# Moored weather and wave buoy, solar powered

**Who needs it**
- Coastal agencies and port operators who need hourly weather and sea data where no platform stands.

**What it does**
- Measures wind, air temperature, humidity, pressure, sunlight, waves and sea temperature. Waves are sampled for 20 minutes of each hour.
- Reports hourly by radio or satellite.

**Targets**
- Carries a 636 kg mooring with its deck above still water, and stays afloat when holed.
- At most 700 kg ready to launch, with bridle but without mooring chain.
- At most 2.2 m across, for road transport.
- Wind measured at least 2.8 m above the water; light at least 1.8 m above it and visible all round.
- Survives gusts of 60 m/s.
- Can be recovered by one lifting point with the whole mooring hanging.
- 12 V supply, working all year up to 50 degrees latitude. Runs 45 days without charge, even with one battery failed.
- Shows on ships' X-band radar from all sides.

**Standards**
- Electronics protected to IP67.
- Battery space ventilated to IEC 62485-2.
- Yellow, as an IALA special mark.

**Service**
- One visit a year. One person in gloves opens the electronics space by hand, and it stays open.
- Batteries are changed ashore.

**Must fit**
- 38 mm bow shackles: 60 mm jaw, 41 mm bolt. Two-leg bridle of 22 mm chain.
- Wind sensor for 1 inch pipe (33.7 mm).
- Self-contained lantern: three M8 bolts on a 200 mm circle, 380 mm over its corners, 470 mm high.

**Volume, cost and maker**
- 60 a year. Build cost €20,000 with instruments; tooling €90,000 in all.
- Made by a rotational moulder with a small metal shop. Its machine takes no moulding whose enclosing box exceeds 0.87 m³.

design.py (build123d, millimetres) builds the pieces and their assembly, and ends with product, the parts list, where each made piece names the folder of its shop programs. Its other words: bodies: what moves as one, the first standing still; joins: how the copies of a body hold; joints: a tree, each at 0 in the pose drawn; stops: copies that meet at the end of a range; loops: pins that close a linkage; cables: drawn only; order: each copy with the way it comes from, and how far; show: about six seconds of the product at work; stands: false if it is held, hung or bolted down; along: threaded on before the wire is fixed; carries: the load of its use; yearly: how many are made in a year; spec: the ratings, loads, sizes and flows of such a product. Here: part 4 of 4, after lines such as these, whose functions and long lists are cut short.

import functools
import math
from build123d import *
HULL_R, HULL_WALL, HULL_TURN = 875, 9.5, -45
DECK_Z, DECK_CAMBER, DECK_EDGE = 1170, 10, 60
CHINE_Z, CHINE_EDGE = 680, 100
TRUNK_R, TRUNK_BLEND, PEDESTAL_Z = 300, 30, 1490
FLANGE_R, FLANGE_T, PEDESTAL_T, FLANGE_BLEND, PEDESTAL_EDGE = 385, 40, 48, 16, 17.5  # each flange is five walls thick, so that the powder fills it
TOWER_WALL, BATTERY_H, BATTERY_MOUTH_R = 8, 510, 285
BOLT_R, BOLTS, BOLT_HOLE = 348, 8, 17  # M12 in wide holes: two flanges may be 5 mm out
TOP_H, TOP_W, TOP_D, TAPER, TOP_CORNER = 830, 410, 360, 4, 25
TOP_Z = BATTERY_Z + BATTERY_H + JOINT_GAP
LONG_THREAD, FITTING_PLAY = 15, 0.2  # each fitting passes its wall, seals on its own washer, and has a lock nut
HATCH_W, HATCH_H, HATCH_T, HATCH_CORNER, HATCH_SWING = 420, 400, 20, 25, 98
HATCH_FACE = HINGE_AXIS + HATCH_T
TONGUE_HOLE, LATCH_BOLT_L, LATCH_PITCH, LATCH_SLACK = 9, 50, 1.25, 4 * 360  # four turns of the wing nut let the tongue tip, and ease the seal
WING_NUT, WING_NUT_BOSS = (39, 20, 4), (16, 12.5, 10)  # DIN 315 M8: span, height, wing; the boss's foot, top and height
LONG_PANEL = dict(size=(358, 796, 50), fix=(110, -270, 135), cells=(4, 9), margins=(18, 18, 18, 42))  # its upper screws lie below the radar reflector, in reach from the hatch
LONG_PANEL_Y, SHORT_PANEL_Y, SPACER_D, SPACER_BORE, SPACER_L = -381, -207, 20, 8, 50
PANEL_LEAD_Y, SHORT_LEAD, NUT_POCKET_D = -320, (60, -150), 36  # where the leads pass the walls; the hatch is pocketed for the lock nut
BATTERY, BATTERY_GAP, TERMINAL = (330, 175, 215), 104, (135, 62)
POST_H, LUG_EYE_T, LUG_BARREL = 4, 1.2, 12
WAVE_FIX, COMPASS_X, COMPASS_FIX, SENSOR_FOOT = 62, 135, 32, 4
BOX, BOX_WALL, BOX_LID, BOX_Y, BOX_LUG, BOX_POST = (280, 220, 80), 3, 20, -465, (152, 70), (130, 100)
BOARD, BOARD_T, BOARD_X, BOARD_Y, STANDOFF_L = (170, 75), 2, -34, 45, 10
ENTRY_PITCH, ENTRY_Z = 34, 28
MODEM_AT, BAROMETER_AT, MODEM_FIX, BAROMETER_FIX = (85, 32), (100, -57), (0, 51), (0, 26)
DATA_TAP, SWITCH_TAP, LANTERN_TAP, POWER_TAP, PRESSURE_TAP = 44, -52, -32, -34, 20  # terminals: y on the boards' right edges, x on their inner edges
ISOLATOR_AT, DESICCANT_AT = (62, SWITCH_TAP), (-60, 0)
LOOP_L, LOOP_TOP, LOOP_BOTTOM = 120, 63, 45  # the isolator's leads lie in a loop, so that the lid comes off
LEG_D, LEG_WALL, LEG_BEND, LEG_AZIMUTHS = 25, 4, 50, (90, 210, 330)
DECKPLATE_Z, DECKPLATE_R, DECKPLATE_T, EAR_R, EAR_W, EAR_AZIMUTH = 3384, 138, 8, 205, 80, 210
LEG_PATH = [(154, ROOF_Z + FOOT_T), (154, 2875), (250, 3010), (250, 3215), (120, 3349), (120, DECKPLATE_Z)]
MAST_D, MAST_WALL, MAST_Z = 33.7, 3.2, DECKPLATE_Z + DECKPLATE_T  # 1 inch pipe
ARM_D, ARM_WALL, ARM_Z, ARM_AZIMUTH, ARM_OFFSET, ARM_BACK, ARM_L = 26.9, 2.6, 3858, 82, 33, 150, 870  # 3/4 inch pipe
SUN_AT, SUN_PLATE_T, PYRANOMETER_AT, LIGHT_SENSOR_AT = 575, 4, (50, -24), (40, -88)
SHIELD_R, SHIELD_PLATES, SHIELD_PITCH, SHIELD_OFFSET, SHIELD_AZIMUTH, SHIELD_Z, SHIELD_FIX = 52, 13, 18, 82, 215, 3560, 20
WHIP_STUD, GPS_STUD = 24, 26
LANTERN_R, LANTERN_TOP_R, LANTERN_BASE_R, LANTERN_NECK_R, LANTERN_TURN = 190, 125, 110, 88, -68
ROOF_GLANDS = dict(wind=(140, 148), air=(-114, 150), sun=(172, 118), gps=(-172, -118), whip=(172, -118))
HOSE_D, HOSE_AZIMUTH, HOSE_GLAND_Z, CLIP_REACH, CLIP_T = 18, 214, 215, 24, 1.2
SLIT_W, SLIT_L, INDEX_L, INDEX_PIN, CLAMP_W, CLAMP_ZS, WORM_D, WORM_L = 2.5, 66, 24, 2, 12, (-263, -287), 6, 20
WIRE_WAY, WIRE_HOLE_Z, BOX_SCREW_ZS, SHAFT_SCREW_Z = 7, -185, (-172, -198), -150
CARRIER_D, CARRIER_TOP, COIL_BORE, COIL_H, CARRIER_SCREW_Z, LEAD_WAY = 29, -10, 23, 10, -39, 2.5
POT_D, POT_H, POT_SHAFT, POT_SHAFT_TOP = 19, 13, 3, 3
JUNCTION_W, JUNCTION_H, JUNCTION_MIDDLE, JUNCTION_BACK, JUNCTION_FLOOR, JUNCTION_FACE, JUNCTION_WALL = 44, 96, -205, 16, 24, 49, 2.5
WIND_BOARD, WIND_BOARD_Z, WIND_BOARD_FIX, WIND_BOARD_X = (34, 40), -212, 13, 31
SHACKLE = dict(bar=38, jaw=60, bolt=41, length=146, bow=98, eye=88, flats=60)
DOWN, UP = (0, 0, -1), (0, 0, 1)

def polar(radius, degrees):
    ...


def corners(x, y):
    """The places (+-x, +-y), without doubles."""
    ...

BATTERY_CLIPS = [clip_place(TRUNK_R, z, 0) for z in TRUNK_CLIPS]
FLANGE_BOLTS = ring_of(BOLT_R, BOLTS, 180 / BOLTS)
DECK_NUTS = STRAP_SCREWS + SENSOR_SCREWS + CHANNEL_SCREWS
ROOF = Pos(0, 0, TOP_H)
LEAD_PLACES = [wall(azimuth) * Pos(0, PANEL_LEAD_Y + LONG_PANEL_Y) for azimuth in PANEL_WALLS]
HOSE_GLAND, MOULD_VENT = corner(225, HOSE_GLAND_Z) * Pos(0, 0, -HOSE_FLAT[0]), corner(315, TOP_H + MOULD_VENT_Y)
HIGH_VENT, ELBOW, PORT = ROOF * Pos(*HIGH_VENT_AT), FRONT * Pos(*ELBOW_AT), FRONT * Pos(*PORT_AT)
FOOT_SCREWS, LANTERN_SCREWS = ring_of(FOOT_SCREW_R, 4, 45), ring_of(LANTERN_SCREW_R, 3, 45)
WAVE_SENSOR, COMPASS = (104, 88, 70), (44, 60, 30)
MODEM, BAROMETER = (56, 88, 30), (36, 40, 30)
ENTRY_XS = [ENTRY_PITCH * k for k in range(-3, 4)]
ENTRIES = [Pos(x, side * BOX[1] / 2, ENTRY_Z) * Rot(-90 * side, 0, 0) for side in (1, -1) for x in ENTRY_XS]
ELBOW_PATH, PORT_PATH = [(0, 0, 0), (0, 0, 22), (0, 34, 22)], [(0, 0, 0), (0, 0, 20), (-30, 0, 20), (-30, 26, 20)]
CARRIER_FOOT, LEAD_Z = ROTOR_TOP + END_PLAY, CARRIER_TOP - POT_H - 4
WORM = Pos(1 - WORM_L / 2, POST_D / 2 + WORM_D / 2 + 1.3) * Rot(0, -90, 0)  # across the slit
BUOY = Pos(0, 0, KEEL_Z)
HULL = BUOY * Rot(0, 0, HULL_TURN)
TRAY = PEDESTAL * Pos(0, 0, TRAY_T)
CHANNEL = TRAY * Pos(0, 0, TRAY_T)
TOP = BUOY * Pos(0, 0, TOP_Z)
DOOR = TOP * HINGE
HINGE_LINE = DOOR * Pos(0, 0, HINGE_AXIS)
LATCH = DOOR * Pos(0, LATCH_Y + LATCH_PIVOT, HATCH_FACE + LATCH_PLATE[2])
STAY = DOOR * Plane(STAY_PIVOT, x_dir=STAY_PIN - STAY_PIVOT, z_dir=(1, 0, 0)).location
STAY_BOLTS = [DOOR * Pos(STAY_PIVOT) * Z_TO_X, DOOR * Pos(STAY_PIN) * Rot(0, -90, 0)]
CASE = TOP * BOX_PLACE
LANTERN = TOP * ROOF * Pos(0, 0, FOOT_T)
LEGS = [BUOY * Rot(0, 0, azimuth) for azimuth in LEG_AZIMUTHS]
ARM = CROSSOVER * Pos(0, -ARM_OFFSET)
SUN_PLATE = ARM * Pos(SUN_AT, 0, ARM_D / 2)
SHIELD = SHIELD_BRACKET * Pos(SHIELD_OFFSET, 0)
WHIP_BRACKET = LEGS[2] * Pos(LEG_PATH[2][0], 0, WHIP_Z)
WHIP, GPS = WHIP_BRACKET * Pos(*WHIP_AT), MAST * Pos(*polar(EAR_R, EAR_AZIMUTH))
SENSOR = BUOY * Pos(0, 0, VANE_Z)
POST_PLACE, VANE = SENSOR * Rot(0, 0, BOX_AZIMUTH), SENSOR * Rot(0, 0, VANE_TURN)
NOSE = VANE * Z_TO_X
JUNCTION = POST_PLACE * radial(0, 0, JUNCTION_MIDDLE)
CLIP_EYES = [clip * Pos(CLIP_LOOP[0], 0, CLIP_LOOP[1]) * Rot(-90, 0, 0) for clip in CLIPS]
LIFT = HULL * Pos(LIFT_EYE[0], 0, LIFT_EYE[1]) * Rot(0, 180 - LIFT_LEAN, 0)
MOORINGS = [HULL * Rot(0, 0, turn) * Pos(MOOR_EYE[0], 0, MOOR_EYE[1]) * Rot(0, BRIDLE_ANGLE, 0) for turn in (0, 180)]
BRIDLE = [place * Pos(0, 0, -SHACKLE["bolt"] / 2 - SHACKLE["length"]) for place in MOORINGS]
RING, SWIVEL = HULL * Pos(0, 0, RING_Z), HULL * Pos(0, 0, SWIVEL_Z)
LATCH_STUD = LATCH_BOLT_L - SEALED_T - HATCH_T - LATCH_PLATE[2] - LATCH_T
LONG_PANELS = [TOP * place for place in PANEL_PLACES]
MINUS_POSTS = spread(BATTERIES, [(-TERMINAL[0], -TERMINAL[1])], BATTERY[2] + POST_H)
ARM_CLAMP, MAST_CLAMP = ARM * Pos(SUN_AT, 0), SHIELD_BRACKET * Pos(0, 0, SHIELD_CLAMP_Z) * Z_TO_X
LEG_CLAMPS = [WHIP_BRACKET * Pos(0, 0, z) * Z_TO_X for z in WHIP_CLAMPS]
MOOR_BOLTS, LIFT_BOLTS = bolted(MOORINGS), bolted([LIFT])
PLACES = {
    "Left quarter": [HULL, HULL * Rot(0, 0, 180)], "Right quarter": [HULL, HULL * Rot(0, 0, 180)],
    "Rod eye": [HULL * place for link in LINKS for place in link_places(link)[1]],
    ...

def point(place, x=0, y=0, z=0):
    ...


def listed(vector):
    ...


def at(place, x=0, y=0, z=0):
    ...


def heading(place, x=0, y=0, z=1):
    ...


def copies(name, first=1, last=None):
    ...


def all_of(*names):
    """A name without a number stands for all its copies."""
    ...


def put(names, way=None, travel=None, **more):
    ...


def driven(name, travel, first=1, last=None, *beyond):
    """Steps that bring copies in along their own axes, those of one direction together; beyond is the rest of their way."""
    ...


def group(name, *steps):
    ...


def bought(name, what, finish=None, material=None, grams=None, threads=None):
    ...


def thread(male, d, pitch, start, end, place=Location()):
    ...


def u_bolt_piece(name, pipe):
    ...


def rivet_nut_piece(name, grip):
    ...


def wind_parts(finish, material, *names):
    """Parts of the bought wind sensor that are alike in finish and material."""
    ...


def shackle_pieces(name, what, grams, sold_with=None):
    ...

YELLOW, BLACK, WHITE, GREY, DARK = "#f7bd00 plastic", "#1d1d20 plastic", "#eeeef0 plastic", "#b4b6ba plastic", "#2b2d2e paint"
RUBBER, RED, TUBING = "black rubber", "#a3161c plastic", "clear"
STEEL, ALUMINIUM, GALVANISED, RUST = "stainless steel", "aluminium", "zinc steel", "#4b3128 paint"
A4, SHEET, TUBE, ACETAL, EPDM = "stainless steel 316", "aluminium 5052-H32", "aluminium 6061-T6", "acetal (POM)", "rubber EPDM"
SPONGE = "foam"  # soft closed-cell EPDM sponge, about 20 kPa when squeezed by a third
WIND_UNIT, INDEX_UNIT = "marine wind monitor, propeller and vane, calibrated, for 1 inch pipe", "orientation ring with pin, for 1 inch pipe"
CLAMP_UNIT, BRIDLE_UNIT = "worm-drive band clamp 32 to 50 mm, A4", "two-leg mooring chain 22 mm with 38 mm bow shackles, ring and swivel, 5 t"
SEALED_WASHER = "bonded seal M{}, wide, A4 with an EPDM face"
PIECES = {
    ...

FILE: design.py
    **bought("Radiation shield", "air temperature and humidity probe 12 V in a 13-plate shield", WHITE, "ASA", 620, [thread(False, 5, 0.8, 0, 9.9, Pos(0, y)) for _, y in corners(0, SHIELD_FIX)]),
    **bought("Whip antenna", "fibreglass whip antenna, M12 stud", WHITE, "PBT-GF30", 380, [thread(True, 12, 1.75, 0, -WHIP_STUD)]),
    **bought("GPS antenna", "GPS and satellite puck antenna, M12 stud", "#3b3a3c plastic", "ASA", 130, [thread(True, 12, 1.75, 0, -GPS_STUD)]),
    **u_bolt_piece("Arm U-bolt", ARM_D), **u_bolt_piece("Mast U-bolt", MAST_D), **u_bolt_piece("Leg U-bolt", LEG_D),
    **bought("Hose clip", "P-clip 18 mm, stainless steel 316", STEEL, A4, 18),
    **bought("Sea probe", "sea temperature probe, thermistor 10 kohm", "#2a2c30 plastic", ACETAL, 30),
    **bought("Band clamp", CLAMP_UNIT, STEEL, A4, 17, [thread(False, WORM_D, 1, 0, 2 - WORM_L, WORM)]),
    **bought("Clamp worm", CLAMP_UNIT, STEEL, A4, 6, [thread(True, WORM_D, 1, 0, -WORM_L)]),
    **wind_parts(BLACK, "ASA", "Post", "Housing", "Propeller", "Junction box", "Junction lid", "Junction gland", "Gland nut"), **bought("Fin", WIND_UNIT, BLACK, "ASA", 42),
    **wind_parts(BLACK, ACETAL, "Rotor", "Carrier", "Nose cone", "Dust cap"), **wind_parts(ALUMINIUM, TUBE, "Coupling", "Magnet hub", "Nose ring", "Potentiometer"),
    **wind_parts(STEEL, A4, "Vane shaft", "Vane inner ring", "Vane outer ring", "Bearing spacer", "Potentiometer shaft", "Propeller shaft", "Propeller inner ring", "Propeller outer ring",
                 "Propeller hub", "Propeller nut", "Shaft screw", "Carrier screw", "Hub screw", "Neck screw", "Lid screw", "Junction screw", "Wind board screw"),
    **wind_parts(RUBBER, EPDM, "Nose seal"), **wind_parts(RUBBER, SPONGE, "Junction gasket"), **wind_parts("green", "FR4", "Wind board"),
    **wind_parts("copper", "copper", "Coil"), **bought("Magnet", WIND_UNIT, "#333333 plastic", "ferrite", 8),
    **bought("Index ring", INDEX_UNIT, BLACK, "ASA"), **bought("Index pin", INDEX_UNIT, STEEL, A4),
    **shackle_pieces("Mooring", "bolt and nut of a bow shackle 38 mm, 17 t", 8600, BRIDLE_UNIT), **shackle_pieces("Lifting", "bolt-type bow shackle 38 mm, 17 t", 8600),
    "Split pin": {"bought": "split pin 8 x 50, A4", "finish": STEEL, "material": A4, "grams": 20, "set": True},
    **bought("Bridle leg", BRIDLE_UNIT, RUST, "structural steel S355", 4100),
    **bought("Master ring", BRIDLE_UNIT, RUST, "structural steel S355", 2250),
    **bought("Swivel body", BRIDLE_UNIT, GALVANISED, "steel C45", 2200), **bought("Swivel eye", BRIDLE_UNIT, GALVANISED, "steel C45", 2800),
    **bought("Flange washer", "extra large washer ISO 7094 M12, A4", STEEL, A4, 44), **bought("Flange spring washer", "disc spring washer 34 x 12.3 x 1.5, 2.5 high when free, stainless", STEEL, A4, 9),
    **bought("Foot washer", "bonded seal M8, 8.7 x 14 x 1, A4", STEEL, A4, 0.7), **bought("Foot spring washer", "conical spring washer DIN 6796 M8, 2.6 high when free, stainless", STEEL, A4, 3),
    **bought("Latch nut", "self-locking wing nut M8, A4", STEEL, A4, 16, [thread(False, 8, LATCH_PITCH, 0, WING_NUT_BOSS[2])]),
    **bought("Arm plug", "ribbed tube plug for 26.9 mm pipe", BLACK, "LDPE", 5),
    **bought("Mould vent plug", "ribbed hole plug 6 mm", GREY, "LDPE", 0.5),
    **rivet_nut_piece("Deck nut", HULL_WALL), **rivet_nut_piece("Wall nut", TOWER_WALL),
    **bought("Panel washer", SEALED_WASHER.format(6), STEEL, A4, 3.5), **bought("Latch washer", SEALED_WASHER.format(8), STEEL, A4, 5),
    **bought("Friction washer", "NYLON M6"), **bought("Foot seal", "ORING 14x3"), **bought("Case gland", "GLAND M16"),
    # Machine screws without a lock nut take a thread-locker that is safe on plastics. Tapping screws, rivet nuts and jamb screws in a wall are set in sealant.
    **{name: {"bought": what, "material": A4, "finish": STEEL} for what, names in {
        "ISO4017 M12x120": ["Flange bolt"], "ISO7040 M12": ["Flange nut", "Antenna nut"],
        "ISO4017 M8x50": ["Latch bolt"], "ISO7040 M8": ["Foot nut", "Terminal nut"],
        "ISO4017 M8x40": ["Foot screw"], "ISO4017 M8x20": ["Lantern screw"], "ISO7089 M8": ["Lantern washer"], "ISO4026 M8x10": ["Crossover screw"],
        "ISO4762 M6x20": ["Panel screw", "Stay bolt"], "ISO4762 M6x25": ["Keeper screw", "Case screw"], "ISO4762 M6x30": ["Tray screw"], "ISO4762 M6x50": ["Mast bolt"], "ISO4762 M6x80": ["Spacer screw"],
        "DIN137 M6": ["Stay spring washer"], "ISO7040 M6": ["Stay nut", "Mast nut", "U-bolt nut"],
        "ISO4762 M5x10": ["Sensor screw"], "ISO4762 M4x10": ["Chassis screw"], "ISO4762 M4x30": ["Case lid screw"], "ISO7045 M4x20": ["Jamb screw"], "ISO10511 M4": ["Jamb nut"],
        "ISO7045 M3x6": ["Board screw"], "STANDOFF M3x10": ["Standoff"],
        "TAPPING 4.8x16": ["Clip screw"], "TAPPING 4.2x16": ["Bracket screw"], "WOOD 3.5x16": ["Hinge screw", "Hatch screw"]}.items() for name in names},
}

ACROSS, OUT, SIDEWAYS, AFT = heading(HULL, 0, 1, 0), heading(DOOR), heading(DOOR, 1, 0, 0), heading(NOSE)
BACK_ACROSS, IN = heading(HULL, 0, -1, 0), heading(DOOR, z=-1)
THROUGH_FLOOR = [0, 0, -TOP_H]
FROM_BELOW = [heading(DOOR, z=-70), THROUGH_FLOOR]
RODS = ["Keel tie-1", "Brace-1", "Brace-2", "Deck tie-1"]


def link_steps(k):
    eyes = PLACES["Rod eye"][2 * k:2 * k + 2]
    return [group(f"link {k + 1}", put(RODS[k]), *[put(f"Rod eye-{2 * k + 1 + end}", heading(place, -1, 0, 0), 20) for end, place in enumerate(eyes)]),
            put(f"@link {k + 1}", UP, 500)]


def quarter_at(x, y):
    """The quarter of the float under a point of the pedestal."""
    return ["Left quarter-1", "Right quarter-2", "Left quarter-2", "Right quarter-1"][int((math.degrees(math.atan2(y, x)) - HULL_TURN) // 90) % 4]


def flange_steps(k):
    """Each backing strip or handrail with its two bolts, brought in from its own side."""
    steps, stack = [], (("Flange washer", 4), ("Flange spring washer", 3), ("Flange bolt", 122))
    for side in range(4):
        away, pair = [*polar(600, 90 * side), 0], [BOLTS * k + (2 * side + j) % BOLTS + 1 for j in (-1, 0)]
        steps += [step for name, travel in stack for n in pair for step in driven(name, travel, n, n, away)]
        steps += [put(f"{('Backing strip', 'Handrail')[k]}-{side + 1}", path=[[0, 0, -35], away]), *[step for n in pair for step in driven("Flange nut", 30, n, n, away)]]
    return steps


def stay_steps(k):
    """The bolt of one end of the stay, with the washers and the nut."""
    path = [heading(STAY_BOLTS[k], z=-15), *FROM_BELOW]
    return [*driven("Stay bolt", 25, k + 1, k + 1, *FROM_BELOW), *[put(name, path=path) for name in (f"Friction washer-{k + 3}", f"Stay spring washer-{k + 1}", f"Stay nut-{k + 1}")]]


def shackle_steps(bolt, nut, pin, places, k=0):
    return [put(bolt, heading(places[0][k]), 200), put(nut, heading(places[1][k]), 60), put(pin, heading(places[2][k]), 60)]


FLOAT_STEPS = [
    put("Keel"), *link_steps(0), *link_steps(1), *link_steps(2), *driven("Eye sleeve", 70, 1, 2), *link_steps(3),
    # One side is closed first, so that the lifting sleeves are led through their rod eyes in plain view; they then dowel the other side.
    put("Left quarter-1", ACROSS, 300), put("Right quarter-2", ACROSS, 300), *driven("Eye sleeve", 70, 3), put("Right quarter-1", BACK_ACROSS, 300), put("Left quarter-2", BACK_ACROSS, 300),
    *driven("Pedestal post", 55), *driven("Clip pad", 10, len(BATTERY_CLIPS) + 1), *driven("Deck nut", 35),
    put("Ballast", in_place="poured"), put("Foam", in_place="poured"), *driven("Fill plug", 20), *driven("Eye bush", 70),
    group("tray", put("Battery tray"), *driven("Battery pad", 20, 3)), put("@tray", UP, 50), put("Battery channel", UP, 60),
    put("Wave sensor, Compass", UP, 60), *driven("Tray screw", 35, 5, 10), *driven("Battery", 100),
    *[step for k in (1, 2) for step in (group(f"strap {k}", put(f"Battery strap-{k}"), put(f"Battery pad-{k}", DOWN, 230)), put(f"@strap {k}", UP, 240))],
    *driven("Tray screw", 35, 1, 4), *driven("Terminal fuse", 20), *driven("Cable lug", 20), *driven("Terminal nut", 20), put("Flange gasket-1", UP, 300),
    group("battery section", put("Battery section"), *driven("Flange post", 45, 1, 2 * BOLTS), *driven("Clip pad", 10, 1, len(BATTERY_CLIPS)),
          *driven("Battery vent", 20, 1, 1), *driven("Vent nut", 15, 1, 1)),
    put("@battery section", UP, 320), *flange_steps(0)]
CASE_STEPS = [
    put("Case"), *driven("Case gland", 20), *driven("Case gland nut", 30, 1, None, heading(CASE, z=90)), group("chassis", put("Chassis"), put("Standoff", heading(CASE, z=-1), 15)), put("@chassis", heading(CASE), 90),
    put("Logger board, Regulator board, Modem, Barometer", heading(CASE), 90), *driven("Board screw", 10), *driven("Chassis screw", 12),
    group("case lid", put("Case lid"), put("Desiccant", heading(CASE, z=-1), 25)), put("@case lid", heading(CASE), 30), put("Isolator", heading(CASE), 35), *driven("Case lid screw", 35)]
HATCH_STEPS = [
    put("Hatch"), put("Hatch seal", IN, 15), put("Fixed leaf, Moving leaf", heading(DOOR, 0, 1, 0), 30), put("Latch plate", OUT, 15), *driven("Hatch screw", 20),
    put("Latch washer", IN, 10), put("Latch bolt", IN, 55), put("Latch tongue", OUT, 25), put("Latch nut", OUT, 25),
    *driven("Wall gland", 20, 9, 9), *driven("Wall gland nut", 20, 9, 9), put("Panel spacer", OUT, 20), put("Short panel frame, Short panel glass, Short panel cells, Short panel box", OUT, 30),
    *driven("Panel washer", 10, 13, 16), *driven("Spacer screw", 85), put("Stay bracket-1", IN, 20), *driven("Bracket screw", 18)]
TOWER_STEPS = [
    put("Top section"), *driven("Flange post", 45, 2 * BOLTS + 1), put("Mould vent plug", heading(TOP * MOULD_VENT), 20), *driven("Battery vent", 20, 2), *driven("Vent nut", TOP_H, 2),
    put("Hose gland", heading(TOP * HOSE_GLAND), 20), put("Hose gland nut", path=[heading(TOP * HOSE_GLAND, z=-80), THROUGH_FLOOR]),
    put("Cable elbow", OUT, 20), *driven("Wall gland nut", 70, 10, 10, THROUGH_FLOOR), put("Pressure port", OUT, 20), put("Port nut", path=FROM_BELOW),
    *driven("Wall nut", 80, 1, 4, THROUGH_FLOOR), *driven("Wall nut", 35, 5),
    *driven("Wall gland", 20, 1, 5), *driven("Wall gland nut", TOP_H, 1, 5), *driven("Wall gland", 80, 6, 8, THROUGH_FLOOR), *driven("Wall gland nut", 15, 6, 8),
    *[put(f"Long panel frame-{k}, Long panel glass-{k}, Long panel cells-{k}, Long panel box-{k}", heading(place), 30) for k, place in enumerate(LONG_PANELS, 1)],
    *driven("Panel washer", 80, 1, 12, THROUGH_FLOOR), *driven("Panel screw", 80, 1, 12, THROUGH_FLOOR),
    group("reflector", put("Reflector top"), put("Reflector vane-1", DOWN, 30), put("Reflector vane-2", DOWN, 220), put("Reflector floor", DOWN, 30)), put("@reflector", DOWN, 850),
    group("stand", put("Mast foot"), put("Guard leg", UP, 30), put("Mast plate", UP, 30), put("Mast socket", UP, 30), put("Foot seal", DOWN, 10)), put("@stand", UP, 60),
    *driven("Foot washer", 10), *driven("Foot screw", 45), *driven("Foot spring washer", 220), *driven("Foot nut", 220),
    put("Lantern body, Lantern cells, Lantern lens, Lantern light, Lantern battery", path=[[0, 0, 45], [*polar(450, LEG_AZIMUTHS[0] - 60), 0]]),
    *[step for k, (x, y) in enumerate(LANTERN_SCREWS, 1) for name in ("Lantern washer", "Lantern screw") for step in driven(name, 24, k, k, [4 * x, 4 * y, 0])],
    group("case", *CASE_STEPS), put("@case", path=[heading(CASE, z=50), [0, 0, -560]]), *driven("Case screw", 28),
    put("Hinge batten", path=FROM_BELOW), put("Stay bracket-2", path=FROM_BELOW), *driven("Jamb screw", 25), put("Jamb nut", path=FROM_BELOW),
    group("hatch", *HATCH_STEPS), put("@hatch", OUT, 80), *driven("Hinge screw", 20),
    put("Friction washer-1, Friction washer-2", IN, 30), put("Stay", IN, 40), *stay_steps(0), *stay_steps(1), put("Keeper", OUT, 40), *driven("Keeper screw", 28)]
MAST_STEPS = [
    put("Mast", UP, 60), put("Mast bolt", (1, 0, 0), 60), put("Mast nut", (-1, 0, 0), 20), put("GPS antenna", UP, 30), *driven("Antenna nut", 20, 2, 2),
    put("Whip bracket", heading(WHIP_BRACKET, 1, 0, 0), 80), put("Leg U-bolt", heading(LEG_CLAMPS[0], z=-1), 40), *driven("U-bolt nut", 16, 5, 8),
    put("Whip antenna", UP, 30), *driven("Antenna nut", 20, 1, 1),
    put("Shield bracket", heading(MAST_CLAMP), 30), put("Mast U-bolt", heading(MAST_CLAMP, z=-1), 60), *driven("U-bolt nut", 16, 3, 4),
    put("Radiation shield", UP, 30), *driven("Sensor screw", 14, 3, 4),
    put("Crossover", UP, 170), put("Cross arm", heading(ARM, 1, 0, 0), 200), *driven("Crossover screw", 14), *driven("Arm plug", 20), put("Bird spike", in_place="tied"),
    put("Sun plate", UP, 30), put("Arm U-bolt", DOWN, 50), *driven("U-bolt nut", 16, 1, 2), put("Pyranometer, Light sensor", UP, 20), *driven("Sensor screw", 14, 1, 2)]
WIND_SENSOR = ", ".join(name for name, piece in PIECES.items() if piece.get("bought") == WIND_UNIT)
MOORING_STEPS = [
    put("Lifting shackle", heading(LIFT, z=-1), 150), *shackle_steps("Lifting bolt", "Lifting nut", "Split pin-3", LIFT_BOLTS),
    put("Mooring shackle, Bridle leg, Master ring, Swivel body, Swivel eye", DOWN, 150),
    *[step for k in (1, 2) for step in shackle_steps(f"Mooring bolt-{k}", f"Mooring nut-{k}", f"Split pin-{k}", MOOR_BOLTS, k - 1)]]


def hinge(name, base, place, axis, **more):
    return {"name": name, "type": "hinge", "on": base, "moves": name, "at": at(place), "axis": list(axis), **more}


def cable(d, finish, *route, on_hatch=0):
    """Straight runs between corners that are rounded to five diameters, or as far as the runs allow. The first corners may ride on the hatch."""
    runs = [(b - a) for a, b in zip(route, route[1:])]
    wanted = [0, *[5 * d * math.tan(math.radians(a.get_angle(b)) / 2) for a, b in zip(runs, runs[1:])], 0]
    share = [min(1, 0.98 * run.length / (wanted[k] + wanted[k + 1] + 1e-9)) for k, run in enumerate(runs)]
    through = []
    for k, corner_ in enumerate(route):
        body, reach = "hatch" if k < on_hatch else "hull", wanted[k] * min(share[max(k - 1, 0):k + 1])
        for side, run in [(-1, runs[k - 1])] * (k > 0) + [(1, run) for run in runs[k:k + 1] if reach > 0.5 or k == 0]:
            through.append([body, listed(corner_ + run.normalized() * (side * reach)), listed(run.normalized())])
    return {"d": d, "finish": finish, "through": through}


def on(place, *points):
    return [point(place, *xyz) for xyz in points]


def into_case(k, clear, depth=BOX[1] / 2 - BOARD_Y - BOARD[1] / 2 + 1):
    """From clear in front of a gland of the case, to the terminal behind it."""
    return on(CASE * ENTRIES[k], (0, 0, clear), (0, 0, -depth))


def through_roof(name, above, level):
    return on(TOP, (*ROOF_GLANDS[name], TOP_H + above), (*ROOF_GLANDS[name], level))


LEG_CABLE = LEG_D / 2 + 5  # from the middle of a leg to a cable that is tied to it


def down_the_mast(side):
    """From under the crossover, over the plate and down the rear leg."""
    (knee, low), (_, high) = LEG_PATH[2:4]
    return on(LEGS[0], (28, side, ARM_Z - 110), (28, side, MAST_Z + 70), (70, side, MAST_Z + 6), (DECKPLATE_R + 18, side, MAST_Z + 6), (DECKPLATE_R + 30, side, MAST_Z - 65),
              (knee + LEG_CABLE, side, high + 8), (knee + LEG_CABLE, side, low - 6), (knee - 26, side, low - 68))


def beside_leg(k, side):
    knee, low = LEG_PATH[2]
    return on(LEGS[k], (knee, side, low + 70), (knee, side, low))


def from_panel(k, *route):
    return on(TOP * LEAD_PLACES[k], (0, 0, LONG_PANEL["size"][2] - 24), (0, 0, -80)) + list(route)


def hose_route():
    """From the tower's corner round both flanges, over the deck and down the hull, through every clip."""
    def ring(r, z):
        return point(BUOY, *polar(r, HOSE_AZIMUTH), z)

    def meet(k, run=0):
        return point(CLIP_EYES[k], z=run)

    side, flange = HULL_R + HOSE_D / 2 + CLIP_T, FLANGE_R + HOSE_D
    return [point(TOP * HOSE_GLAND, z=34), point(TOP * HOSE_GLAND, z=125), ring(flange + 12, TOP_Z - 50), meet(0, 55), meet(2, -50),
            ring(flange + 4, PEDESTAL_Z + 45), ring(flange + 30, PEDESTAL_Z - 150), meet(3, 100), meet(3), meet(3, -130), ring(side + 8, DECK_Z + 30), meet(4, 8), meet(5),
            ring(side + 4, CHINE_Z - 8), meet(6) * 1.6 - meet(7) * 0.6, meet(7, 30)]


ISOLATOR_LEADS = [(ISOLATOR_AT[0], SWITCH_TAP + 5 * (k - 1.5)) for k in range(4)]
BOARD_EDGE, MODEM_FACE = BOARD_X + BOARD[0] / 2 - 1, MODEM_AT[1] + MODEM[1] / 2
JOINT = point(TRAY, 0, 0, BATTERY[2] + 110)

# Supply, 12 V. The four panels (70 W, 4.1 A) reach the regulator board through a blocking diode each. It floats both batteries (200 Ah, a 7.5 A fuse at each)
# at 13.6 to 13.8 V, less 23 mV a kelvin over 25 C, each through a switch and a diode of its own. It cuts off one that rests under 11.3 V, but never both.
# Each battery feeds the loads through another diode. Both plus leads and the joined minus run to the case in one three-core cable.
# The two-pole isolator breaks the panels' plus and the batteries' minus together, and leaves every load dead.
# The regulator feeds the logger board (fused 2 A) and the lantern's charging lead (fused 1 A); it sheds both while the fuller battery, measured ahead of its diode, is under 11.9 V, until 12.7 V. There is no motor, brake or stop button.
# The logger board makes 5 V (0.5 A) for its chips and the potentiometer, and reads its analogue inputs on two 16-bit converters with their own reference.
# It switches 12 V to the other sensors (20 minutes an hour) and to the modem (2 minutes an hour): 1.3 Ah a day with the lantern, where winter at 50 degrees yields 3.1 Ah.
# Its inputs: wind coil and vane potentiometer (wind cable, through the wind board), air probe (air cable),
# pyranometer and light sensor (sun cable), sea probe (hose), wave sensor and compass (RS-485, wave cable), barometer and modem (short leads in the case).
CABLES = [
    cable(5, RUBBER, *from_panel(2), *into_case(7, 65)), cable(5, RUBBER, *from_panel(1), *into_case(8, 95)), cable(5, RUBBER, *from_panel(0), *into_case(10, 60)),
    cable(5, RUBBER, *on(DOOR * Pos(*SHORT_LEAD), (0, 0, HATCH_FACE + SPACER_L + 26), (0, 0, -45), (0, -260, -70), (0, -260, -150), (0, -10, -170), (-40, -10, -230), (-60, -280, -260)),
          *into_case(9, 80), on_hatch=2),
    *[cable(5, RED, *on(fuse, (0, 0, 30), (0, 0, 75)), JOINT + Vector(0, 0, -10), JOINT + Vector(0, 0, 30)) for fuse in PLACES["Terminal fuse"]],
    *[cable(5, RUBBER, *on(lug, (12 + LUG_BARREL, 0, LUG_BARREL / 4), (70, 0, LUG_BARREL / 4 + 3)), JOINT + Vector(0, 0, -25), JOINT + Vector(0, 0, 30)) for lug in MINUS_POSTS],
    cable(8, RUBBER, JOINT + Vector(0, 0, 30), point(TOP, 0, 0, -60), point(TOP, 34, 120, 60), *into_case(11, 80)),
    cable(5, RUBBER, *on(CHANNEL, (20, 0, WAVE_SENSOR[2]), (20, 0, 120), (COMPASS_X, 0, 120), (COMPASS_X, 0, COMPASS[2]))),
    cable(5, RUBBER, *on(CHANNEL, (-35, 0, WAVE_SENSOR[2]), (-35, 0, 420)), *on(TOP, (-180, 30, 100), (-180, 60, 545)), *into_case(2, 75)),
    cable(HOSE_D, "#4a4d52 plastic", *hose_route()),
    cable(6, RUBBER, *on(TOP * HOSE_GLAND, (0, 0, 34), (0, 0, -70)), *on(TOP, (-195, 80, 300), (-195, 100, 535)), *into_case(1, 62)),
    cable(6, RUBBER, *on(JUNCTION, (0, WIND_BOARD_Z - JUNCTION_MIDDLE - WIND_BOARD[1] / 2, (JUNCTION_FLOOR + JUNCTION_FACE) / 2), (0, -JUNCTION_H / 2 - 48, (JUNCTION_FLOOR + JUNCTION_FACE) / 2)),
          *on(LEGS[0], (40, 24, ARM_Z + 22), (40, 20, ARM_Z - 50)), *down_the_mast(0), *through_roof("wind", 80, 590), *into_case(3, 88)),
    cable(5, RUBBER, *on(SHIELD, (0, 0, -22), (0, 0, -90)), *on(LEGS[0], (-5, 48, MAST_Z + 65)), *down_the_mast(7)[2:], *through_roof("air", 80, 585), *into_case(0, 62)),
    cable(3, RUBBER, *on(SUN_PLATE * Pos(*LIGHT_SENSOR_AT, 12), (0, 13, 0), (10, 42, 0))),
    cable(5, RUBBER, *on(SUN_PLATE * Pos(*PYRANOMETER_AT, 10), (-17, -14, 0), (-62, -40, 0)), *on(ARM, (SUN_AT - 70, -8, -18), (SUN_AT - 110, 0, -20), (85, 0, -20)),
          *down_the_mast(-7), *through_roof("sun", 70, 585), *into_case(4, 62)),
    cable(4, RUBBER, *on(GPS, (0, 0, -GPS_STUD), (0, 0, -55)), point(LEGS[1], LEG_PATH[3][0], LEG_CABLE, LEG_PATH[3][1] + 20), *beside_leg(1, LEG_CABLE)[1:], *through_roof("gps", 115, 595),
          *into_case(5, 105, BOX[1] / 2 - MODEM_FACE)),
    cable(5, RUBBER, *on(WHIP, (0, 0, -WHIP_STUD), (0, 0, -225)), *beside_leg(2, -LEG_CABLE), *through_roof("whip", 115, 585), *into_case(6, 70, BOX[1] / 2 - MODEM_FACE)),
    *[cable(5, RED, *on(LANTERN * Rot(0, 0, azimuth), (LANTERN_NECK_R, 0, 40), (LANTERN_NECK_R + 45, 0, 38)), *on(TOP * ROOF, *loop),
            *on(TOP * ELBOW, (side, 88, 16), (side, ELBOW_PATH[-1][1] + 20, ELBOW_PATH[-1][2]), (side, *ELBOW_PATH[-1][1:])))
      for azimuth, side, loop in ((300, 2.6, [(150, -150, 22), (110, -176, 10), (10, -168, 20)]), (262, -2.6, [(-70, -150, 30), (-135, -142, 22), (-135, -178, 12)]))],
    cable(5, RUBBER, *on(TOP * ELBOW, (0, 0, -LONG_THREAD), (0, 0, -33), (0, -200, -33)), *on(TOP, (175, -60, 420), (180, 80, 150)), point(CASE * ENTRIES[12], z=70),
          *on(CASE, (ENTRY_XS[5] + 2, LANTERN_TAP, ENTRY_Z), (BOARD_EDGE, LANTERN_TAP, ENTRY_Z))),
    cable(4, TUBING, *on(TOP * PORT, (0, 0, -LONG_THREAD), (0, 0, -33), (0, -200, -33)), *on(TOP, (185, -40, 400), (195, 90, 170)), *into_case(13, 60, BOX[1] / 2 + BAROMETER_AT[1] - BAROMETER[1] / 2)),
    *[cable(2.5, RED, *on(CASE, (x, y, BOX[2] + BOX_LID - 28), (x, y, LOOP_TOP), (x - LOOP_L, y, LOOP_TOP), (x - LOOP_L, y, LOOP_BOTTOM), (x, y, LOOP_BOTTOM),
                          (x, y, 26), (BOARD_EDGE, y, 26))) for x, y in ISOLATOR_LEADS],
    cable(4, RUBBER, *on(CASE, (POWER_TAP, -9, 26), (POWER_TAP, 9, 26))),
    cable(3, RUBBER, *on(CASE, (BOARD_EDGE, DATA_TAP, 25), (MODEM_AT[0] - MODEM[0] / 2, DATA_TAP, 25))),
    cable(2, RUBBER, *on(CASE, (PRESSURE_TAP, 9, 24), (PRESSURE_TAP, 0, 24), (40, 0, 36), (54, -16, 36), (80, -24, 36), (BAROMETER_AT[0], -24, 36), (BAROMETER_AT[0], BAROMETER_AT[1] + BAROMETER[1] / 2, 36))),
    cable(1.6, RUBBER, *on(POST_PLACE, (0, 0, CARRIER_TOP - POT_H), (0, 0, WIRE_HOLE_Z), (WIND_BOARD_X + 5, 0, WIRE_HOLE_Z), (WIND_BOARD_X + 5, 0, WIND_BOARD_Z + WIND_BOARD[1] / 2 - 1))),
    cable(0.7, RED, *on(POST_PLACE * Rot(0, 0, 225), (CARRIER_D / 2 - 1.5, 0, CARRIER_TOP - COIL_H), (CARRIER_D / 2 - 1.5, 0, LEAD_Z), (1.6, 0, LEAD_Z),
                        (1.6, 0, WIRE_HOLE_Z - 1.6)), *on(POST_PLACE, (WIND_BOARD_X + 4, 1, WIRE_HOLE_Z - 1.6), (WIND_BOARD_X + 4, 1, WIND_BOARD_Z + WIND_BOARD[1] / 2 - 1)))]

product = {
    "name": "Moored solar weather and wave buoy",
    "yearly": 60,
    "pieces": PIECES,

    "bodies": {
        "hull": ["Keel-1"],
        "vane": all_of("Rotor", "Vane outer ring-1", "Vane outer ring-2", "Potentiometer shaft", "Coupling", "Hub screw-1", "Housing", "Neck screw", "Fin", "Nose ring", "Nose cone",
                       "Nose seal", "Dust cap", "Propeller outer ring-1", "Propeller outer ring-2"),
        "propeller": all_of("Propeller shaft", "Propeller inner ring-1", "Propeller inner ring-2", "Propeller hub", "Magnet hub", "Hub screw-2", "Magnet", "Propeller", "Propeller nut"),
        "hatch": [*all_of("Hatch", "Hatch seal", "Moving leaf", "Hatch screw", "Latch plate", "Latch washer", "Latch bolt", "Wall gland-9", "Wall gland nut-9",
                          "Panel spacer", "Spacer screw", "Short panel frame", "Short panel glass", "Short panel cells", "Short panel box", "Stay bracket-1", "Bracket screw",
                          "Stay bolt-1", "Friction washer-1", "Friction washer-3", "Stay spring washer-1", "Stay nut-1"), *copies("Panel washer", 13)],
        "latch": ["Latch tongue-1"], "wing nut": ["Latch nut-1"],
        "stay": ["Stay-1"],
        "lifting shackle": all_of("Lifting shackle", "Lifting bolt", "Lifting nut", "Split pin-3"),
        "front shackle": all_of("Mooring shackle-1", "Mooring bolt-1", "Mooring nut-1", "Split pin-1"),
        "rear shackle": all_of("Mooring shackle-2", "Mooring bolt-2", "Mooring nut-2", "Split pin-2"),
        "front leg": ["Bridle leg-1"], "rear leg": ["Bridle leg-2"],
        "ring": ["Master ring-1", "Swivel body-1"], "swivel": ["Swivel eye-1"]},
    "joins": [
        # The five mouldings are first fitted dry in a jig that holds their walls flush, and the links gauged from their eyes. The seams are then scraped to a 60 degree vee,
        # extrusion-welded through the wall and dressed flush, and the shell is leak-tested with air at 0.2 bar before it is filled. Stainless steel and aluminium are TIG-welded.
        *[["Keel-1", quarter, "weld"] for quarter in all_of("Left quarter", "Right quarter")],
        *[[left, right, "weld"] for left in copies("Left quarter") for right in copies("Right quarter")],
        *[[f"Fill plug-{k}", f"Left quarter-{k}", "weld"] for k in (1, 2)],
        *[[name, RODS[k // 2], "weld"] for k, name in enumerate(copies("Rod eye"))],
        *[[f"Eye sleeve-{k}", skin, "weld"] for k, skin in ((1, "Keel-1"), (2, "Keel-1"), (3, "Left quarter-1"), (3, "Right quarter-1"), (4, "Left quarter-2"), (4, "Right quarter-2"))],
        *[[bush, sleeve, how] for bush, sleeve in zip(copies("Eye bush"), copies("Eye sleeve")) for how in ("press", "stake")],
        *[[post, quarter_at(*bolt), "weld"] for post, bolt in zip(copies("Pedestal post"), FLANGE_BOLTS)],
        *[[post, "Battery section-1" if k < 2 * BOLTS else "Top section-1", "weld"] for k, post in enumerate(copies("Flange post"))],
        *[[pad, "Battery section-1" if k < len(BATTERY_CLIPS) else quarter_at(*polar(1, HOSE_AZIMUTH)), "weld"] for k, pad in enumerate(copies("Clip pad"))],
        *[[part, glass, "glue"] for kind in ("Long", "Short") for name in ("frame", "cells", "box") for part, glass in zip(copies(f"{kind} panel {name}"), copies(f"{kind} panel glass"))],
        *[[nut, quarter_at(*spot), "stake"] for nut, spot in zip(copies("Deck nut"), DECK_NUTS)],
        *[[nut, "Top section-1", "stake"] for nut in copies("Wall nut")], ["Mould vent plug-1", "Top section-1", "press"],
        ["Hatch seal-1", "Hatch-1", "press"], ["Isolator-1", "Case lid-1", "snap"], *[[name, "Chassis-1", "press"] for name in copies("Standoff")],
        *[[vane, disc, "weld"] for vane in copies("Reflector vane") for disc in ("Reflector top-1", "Reflector floor-1")],
        *[[leg, plate, "weld"] for leg in copies("Guard leg") for plate in ("Mast foot-1", "Mast plate-1")], ["Mast socket-1", "Mast plate-1", "weld"],
        *[[spike, "Cross arm-1", "tie"] for spike in copies("Bird spike")], ["Sea probe-1", copies("Hose clip")[-1], "clamp"],
        ["Band clamp-1", "Post-1", "clamp"], ["Band clamp-2", "Index ring-1", "clamp"], ["Post-1", "Mast-1", "clamp"], ["Index ring-1", "Mast-1", "clamp"],
        *[[plug, "Cross arm-1", "press"] for plug in copies("Arm plug")], *[[f"Battery pad-{k}", f"Battery strap-{k}", "glue"] for k in (1, 2)],
        *[[pad, "Battery tray-1", "glue"] for pad in copies("Battery pad", 3)], ["Desiccant-1", "Case lid-1", "glue"],
        # Inside the wind sensor, as its maker joins it
        ["Index pin-1", "Index ring-1", "press"], ["Fin-1", "Housing-1", "glue"], ["Nose ring-1", "Housing-1", "glue"], ["Dust cap-1", "Nose cone-1", "press"],
        ["Propeller hub-1", "Propeller shaft-1", "glue"], ["Magnet-1", "Magnet hub-1", "glue"]],
    "joints": [
        hinge("vane", "hull", SENSOR, UP, holds_by="load"),
        hinge("propeller", "vane", NOSE, AFT, holds_by="load"),
        hinge("hatch", "hull", HINGE_LINE, heading(DOOR, -1, 0, 0), range=[0, HATCH_SWING], after={"wing nut": LATCH_SLACK, "latch": 90}, holds_by=["Friction washer-2", "Stay-1"]),
        hinge("latch", "hatch", LATCH, OUT, after={"wing nut": LATCH_SLACK}, holds_by=["Latch nut-1", "Latch tongue-1"]),
        {**hinge("wing nut", "hatch", LATCH, OUT, range=[0, LATCH_STUD / LATCH_PITCH * 360], comes_out=True), "type": "screw", "pitch": LATCH_PITCH},
        hinge("stay", "hatch", STAY, SIDEWAYS),
        hinge("lifting shackle", "hull", LIFT, ACROSS, range=[-35, 169], slack=True),
        hinge("front shackle", "hull", MOORINGS[0], ACROSS, range=[-104, 19], holds_by="load"),
        hinge("front leg", "front shackle", BRIDLE[0] * Pos(0, 0, -SHACKLE["bar"] / 2), ACROSS),
        hinge("ring", "front leg", RING, ACROSS),
        hinge("rear leg", "ring", RING, ACROSS),
        hinge("rear shackle", "rear leg", BRIDLE[1] * Pos(0, 0, -SHACKLE["bar"] / 2), ACROSS),
        hinge("swivel", "ring", SWIVEL, UP, holds_by="load")],
    "stops": [{"joint": "hatch", "at": HATCH_SWING, "between": ["Stay-1", "Stay bolt-2"]}],
    "loops": [{"between": ["stay", "hull"], "type": "slot", "at": at(STAY_BOLTS[1]), "axis": SIDEWAYS, "along": heading(STAY, 1, 0, 0)},
              {"between": ["rear shackle", "hull"], "at": at(MOORINGS[1]), "axis": ACROSS}],
    "cables": CABLES,
    "order": [
        *FLOAT_STEPS, put("Flange gasket-2", UP, 30), group("tower", *TOWER_STEPS), put("@tower", UP, 60), *flange_steps(1), *MAST_STEPS,
        group("index", put("Index ring, Index pin"), put("Band clamp-2, Clamp worm-2", DOWN, 25)), put("@index", UP, 100),
        group("wind sensor", put(WIND_SENSOR), put("Band clamp-1, Clamp worm-1", DOWN, 25)), put("@wind sensor", UP, 80),
        *driven("Hose clip", 15), *driven("Clip screw", 18), put("Sea probe", heading(CLIP_EYES[-1]), 60), *MOORING_STEPS],
    "show": [
        {"move": {"vane": 150, "propeller": 1080, "swivel": 120, "front shackle": -60, "wing nut": LATCH_SLACK}, "seconds": 1.6},
        {"move": {"vane": -60, "propeller": 2160, "swivel": -60, "front shackle": 15, "lifting shackle": 120, "latch": 90}, "seconds": 1.6},
        {"move": {"vane": 0, "propeller": 3240, "swivel": 0, "front shackle": 0, "hatch": HATCH_SWING}, "seconds": 1.6},
        {"move": {"hatch": 0, "propeller": 3960, "lifting shackle": 0}, "seconds": 1.2},
        {"move": {"latch": 0, "propeller": 4320}, "seconds": 0.5},
        {"move": {"wing nut": 0, "propeller": 4680}, "seconds": 0.6}],
    "carries": [{"on": ["Swivel eye-1"], "newtons": 6240}],  # the heaviest mooring that it floats, 636 kg
    "stands": False,  # it floats upright on its ballast (draft 780, metacentric height 0.5 m), and is lifted by its shackle
    "spec": {"grams": 585000, "volts": 12, "ip": 67},
}
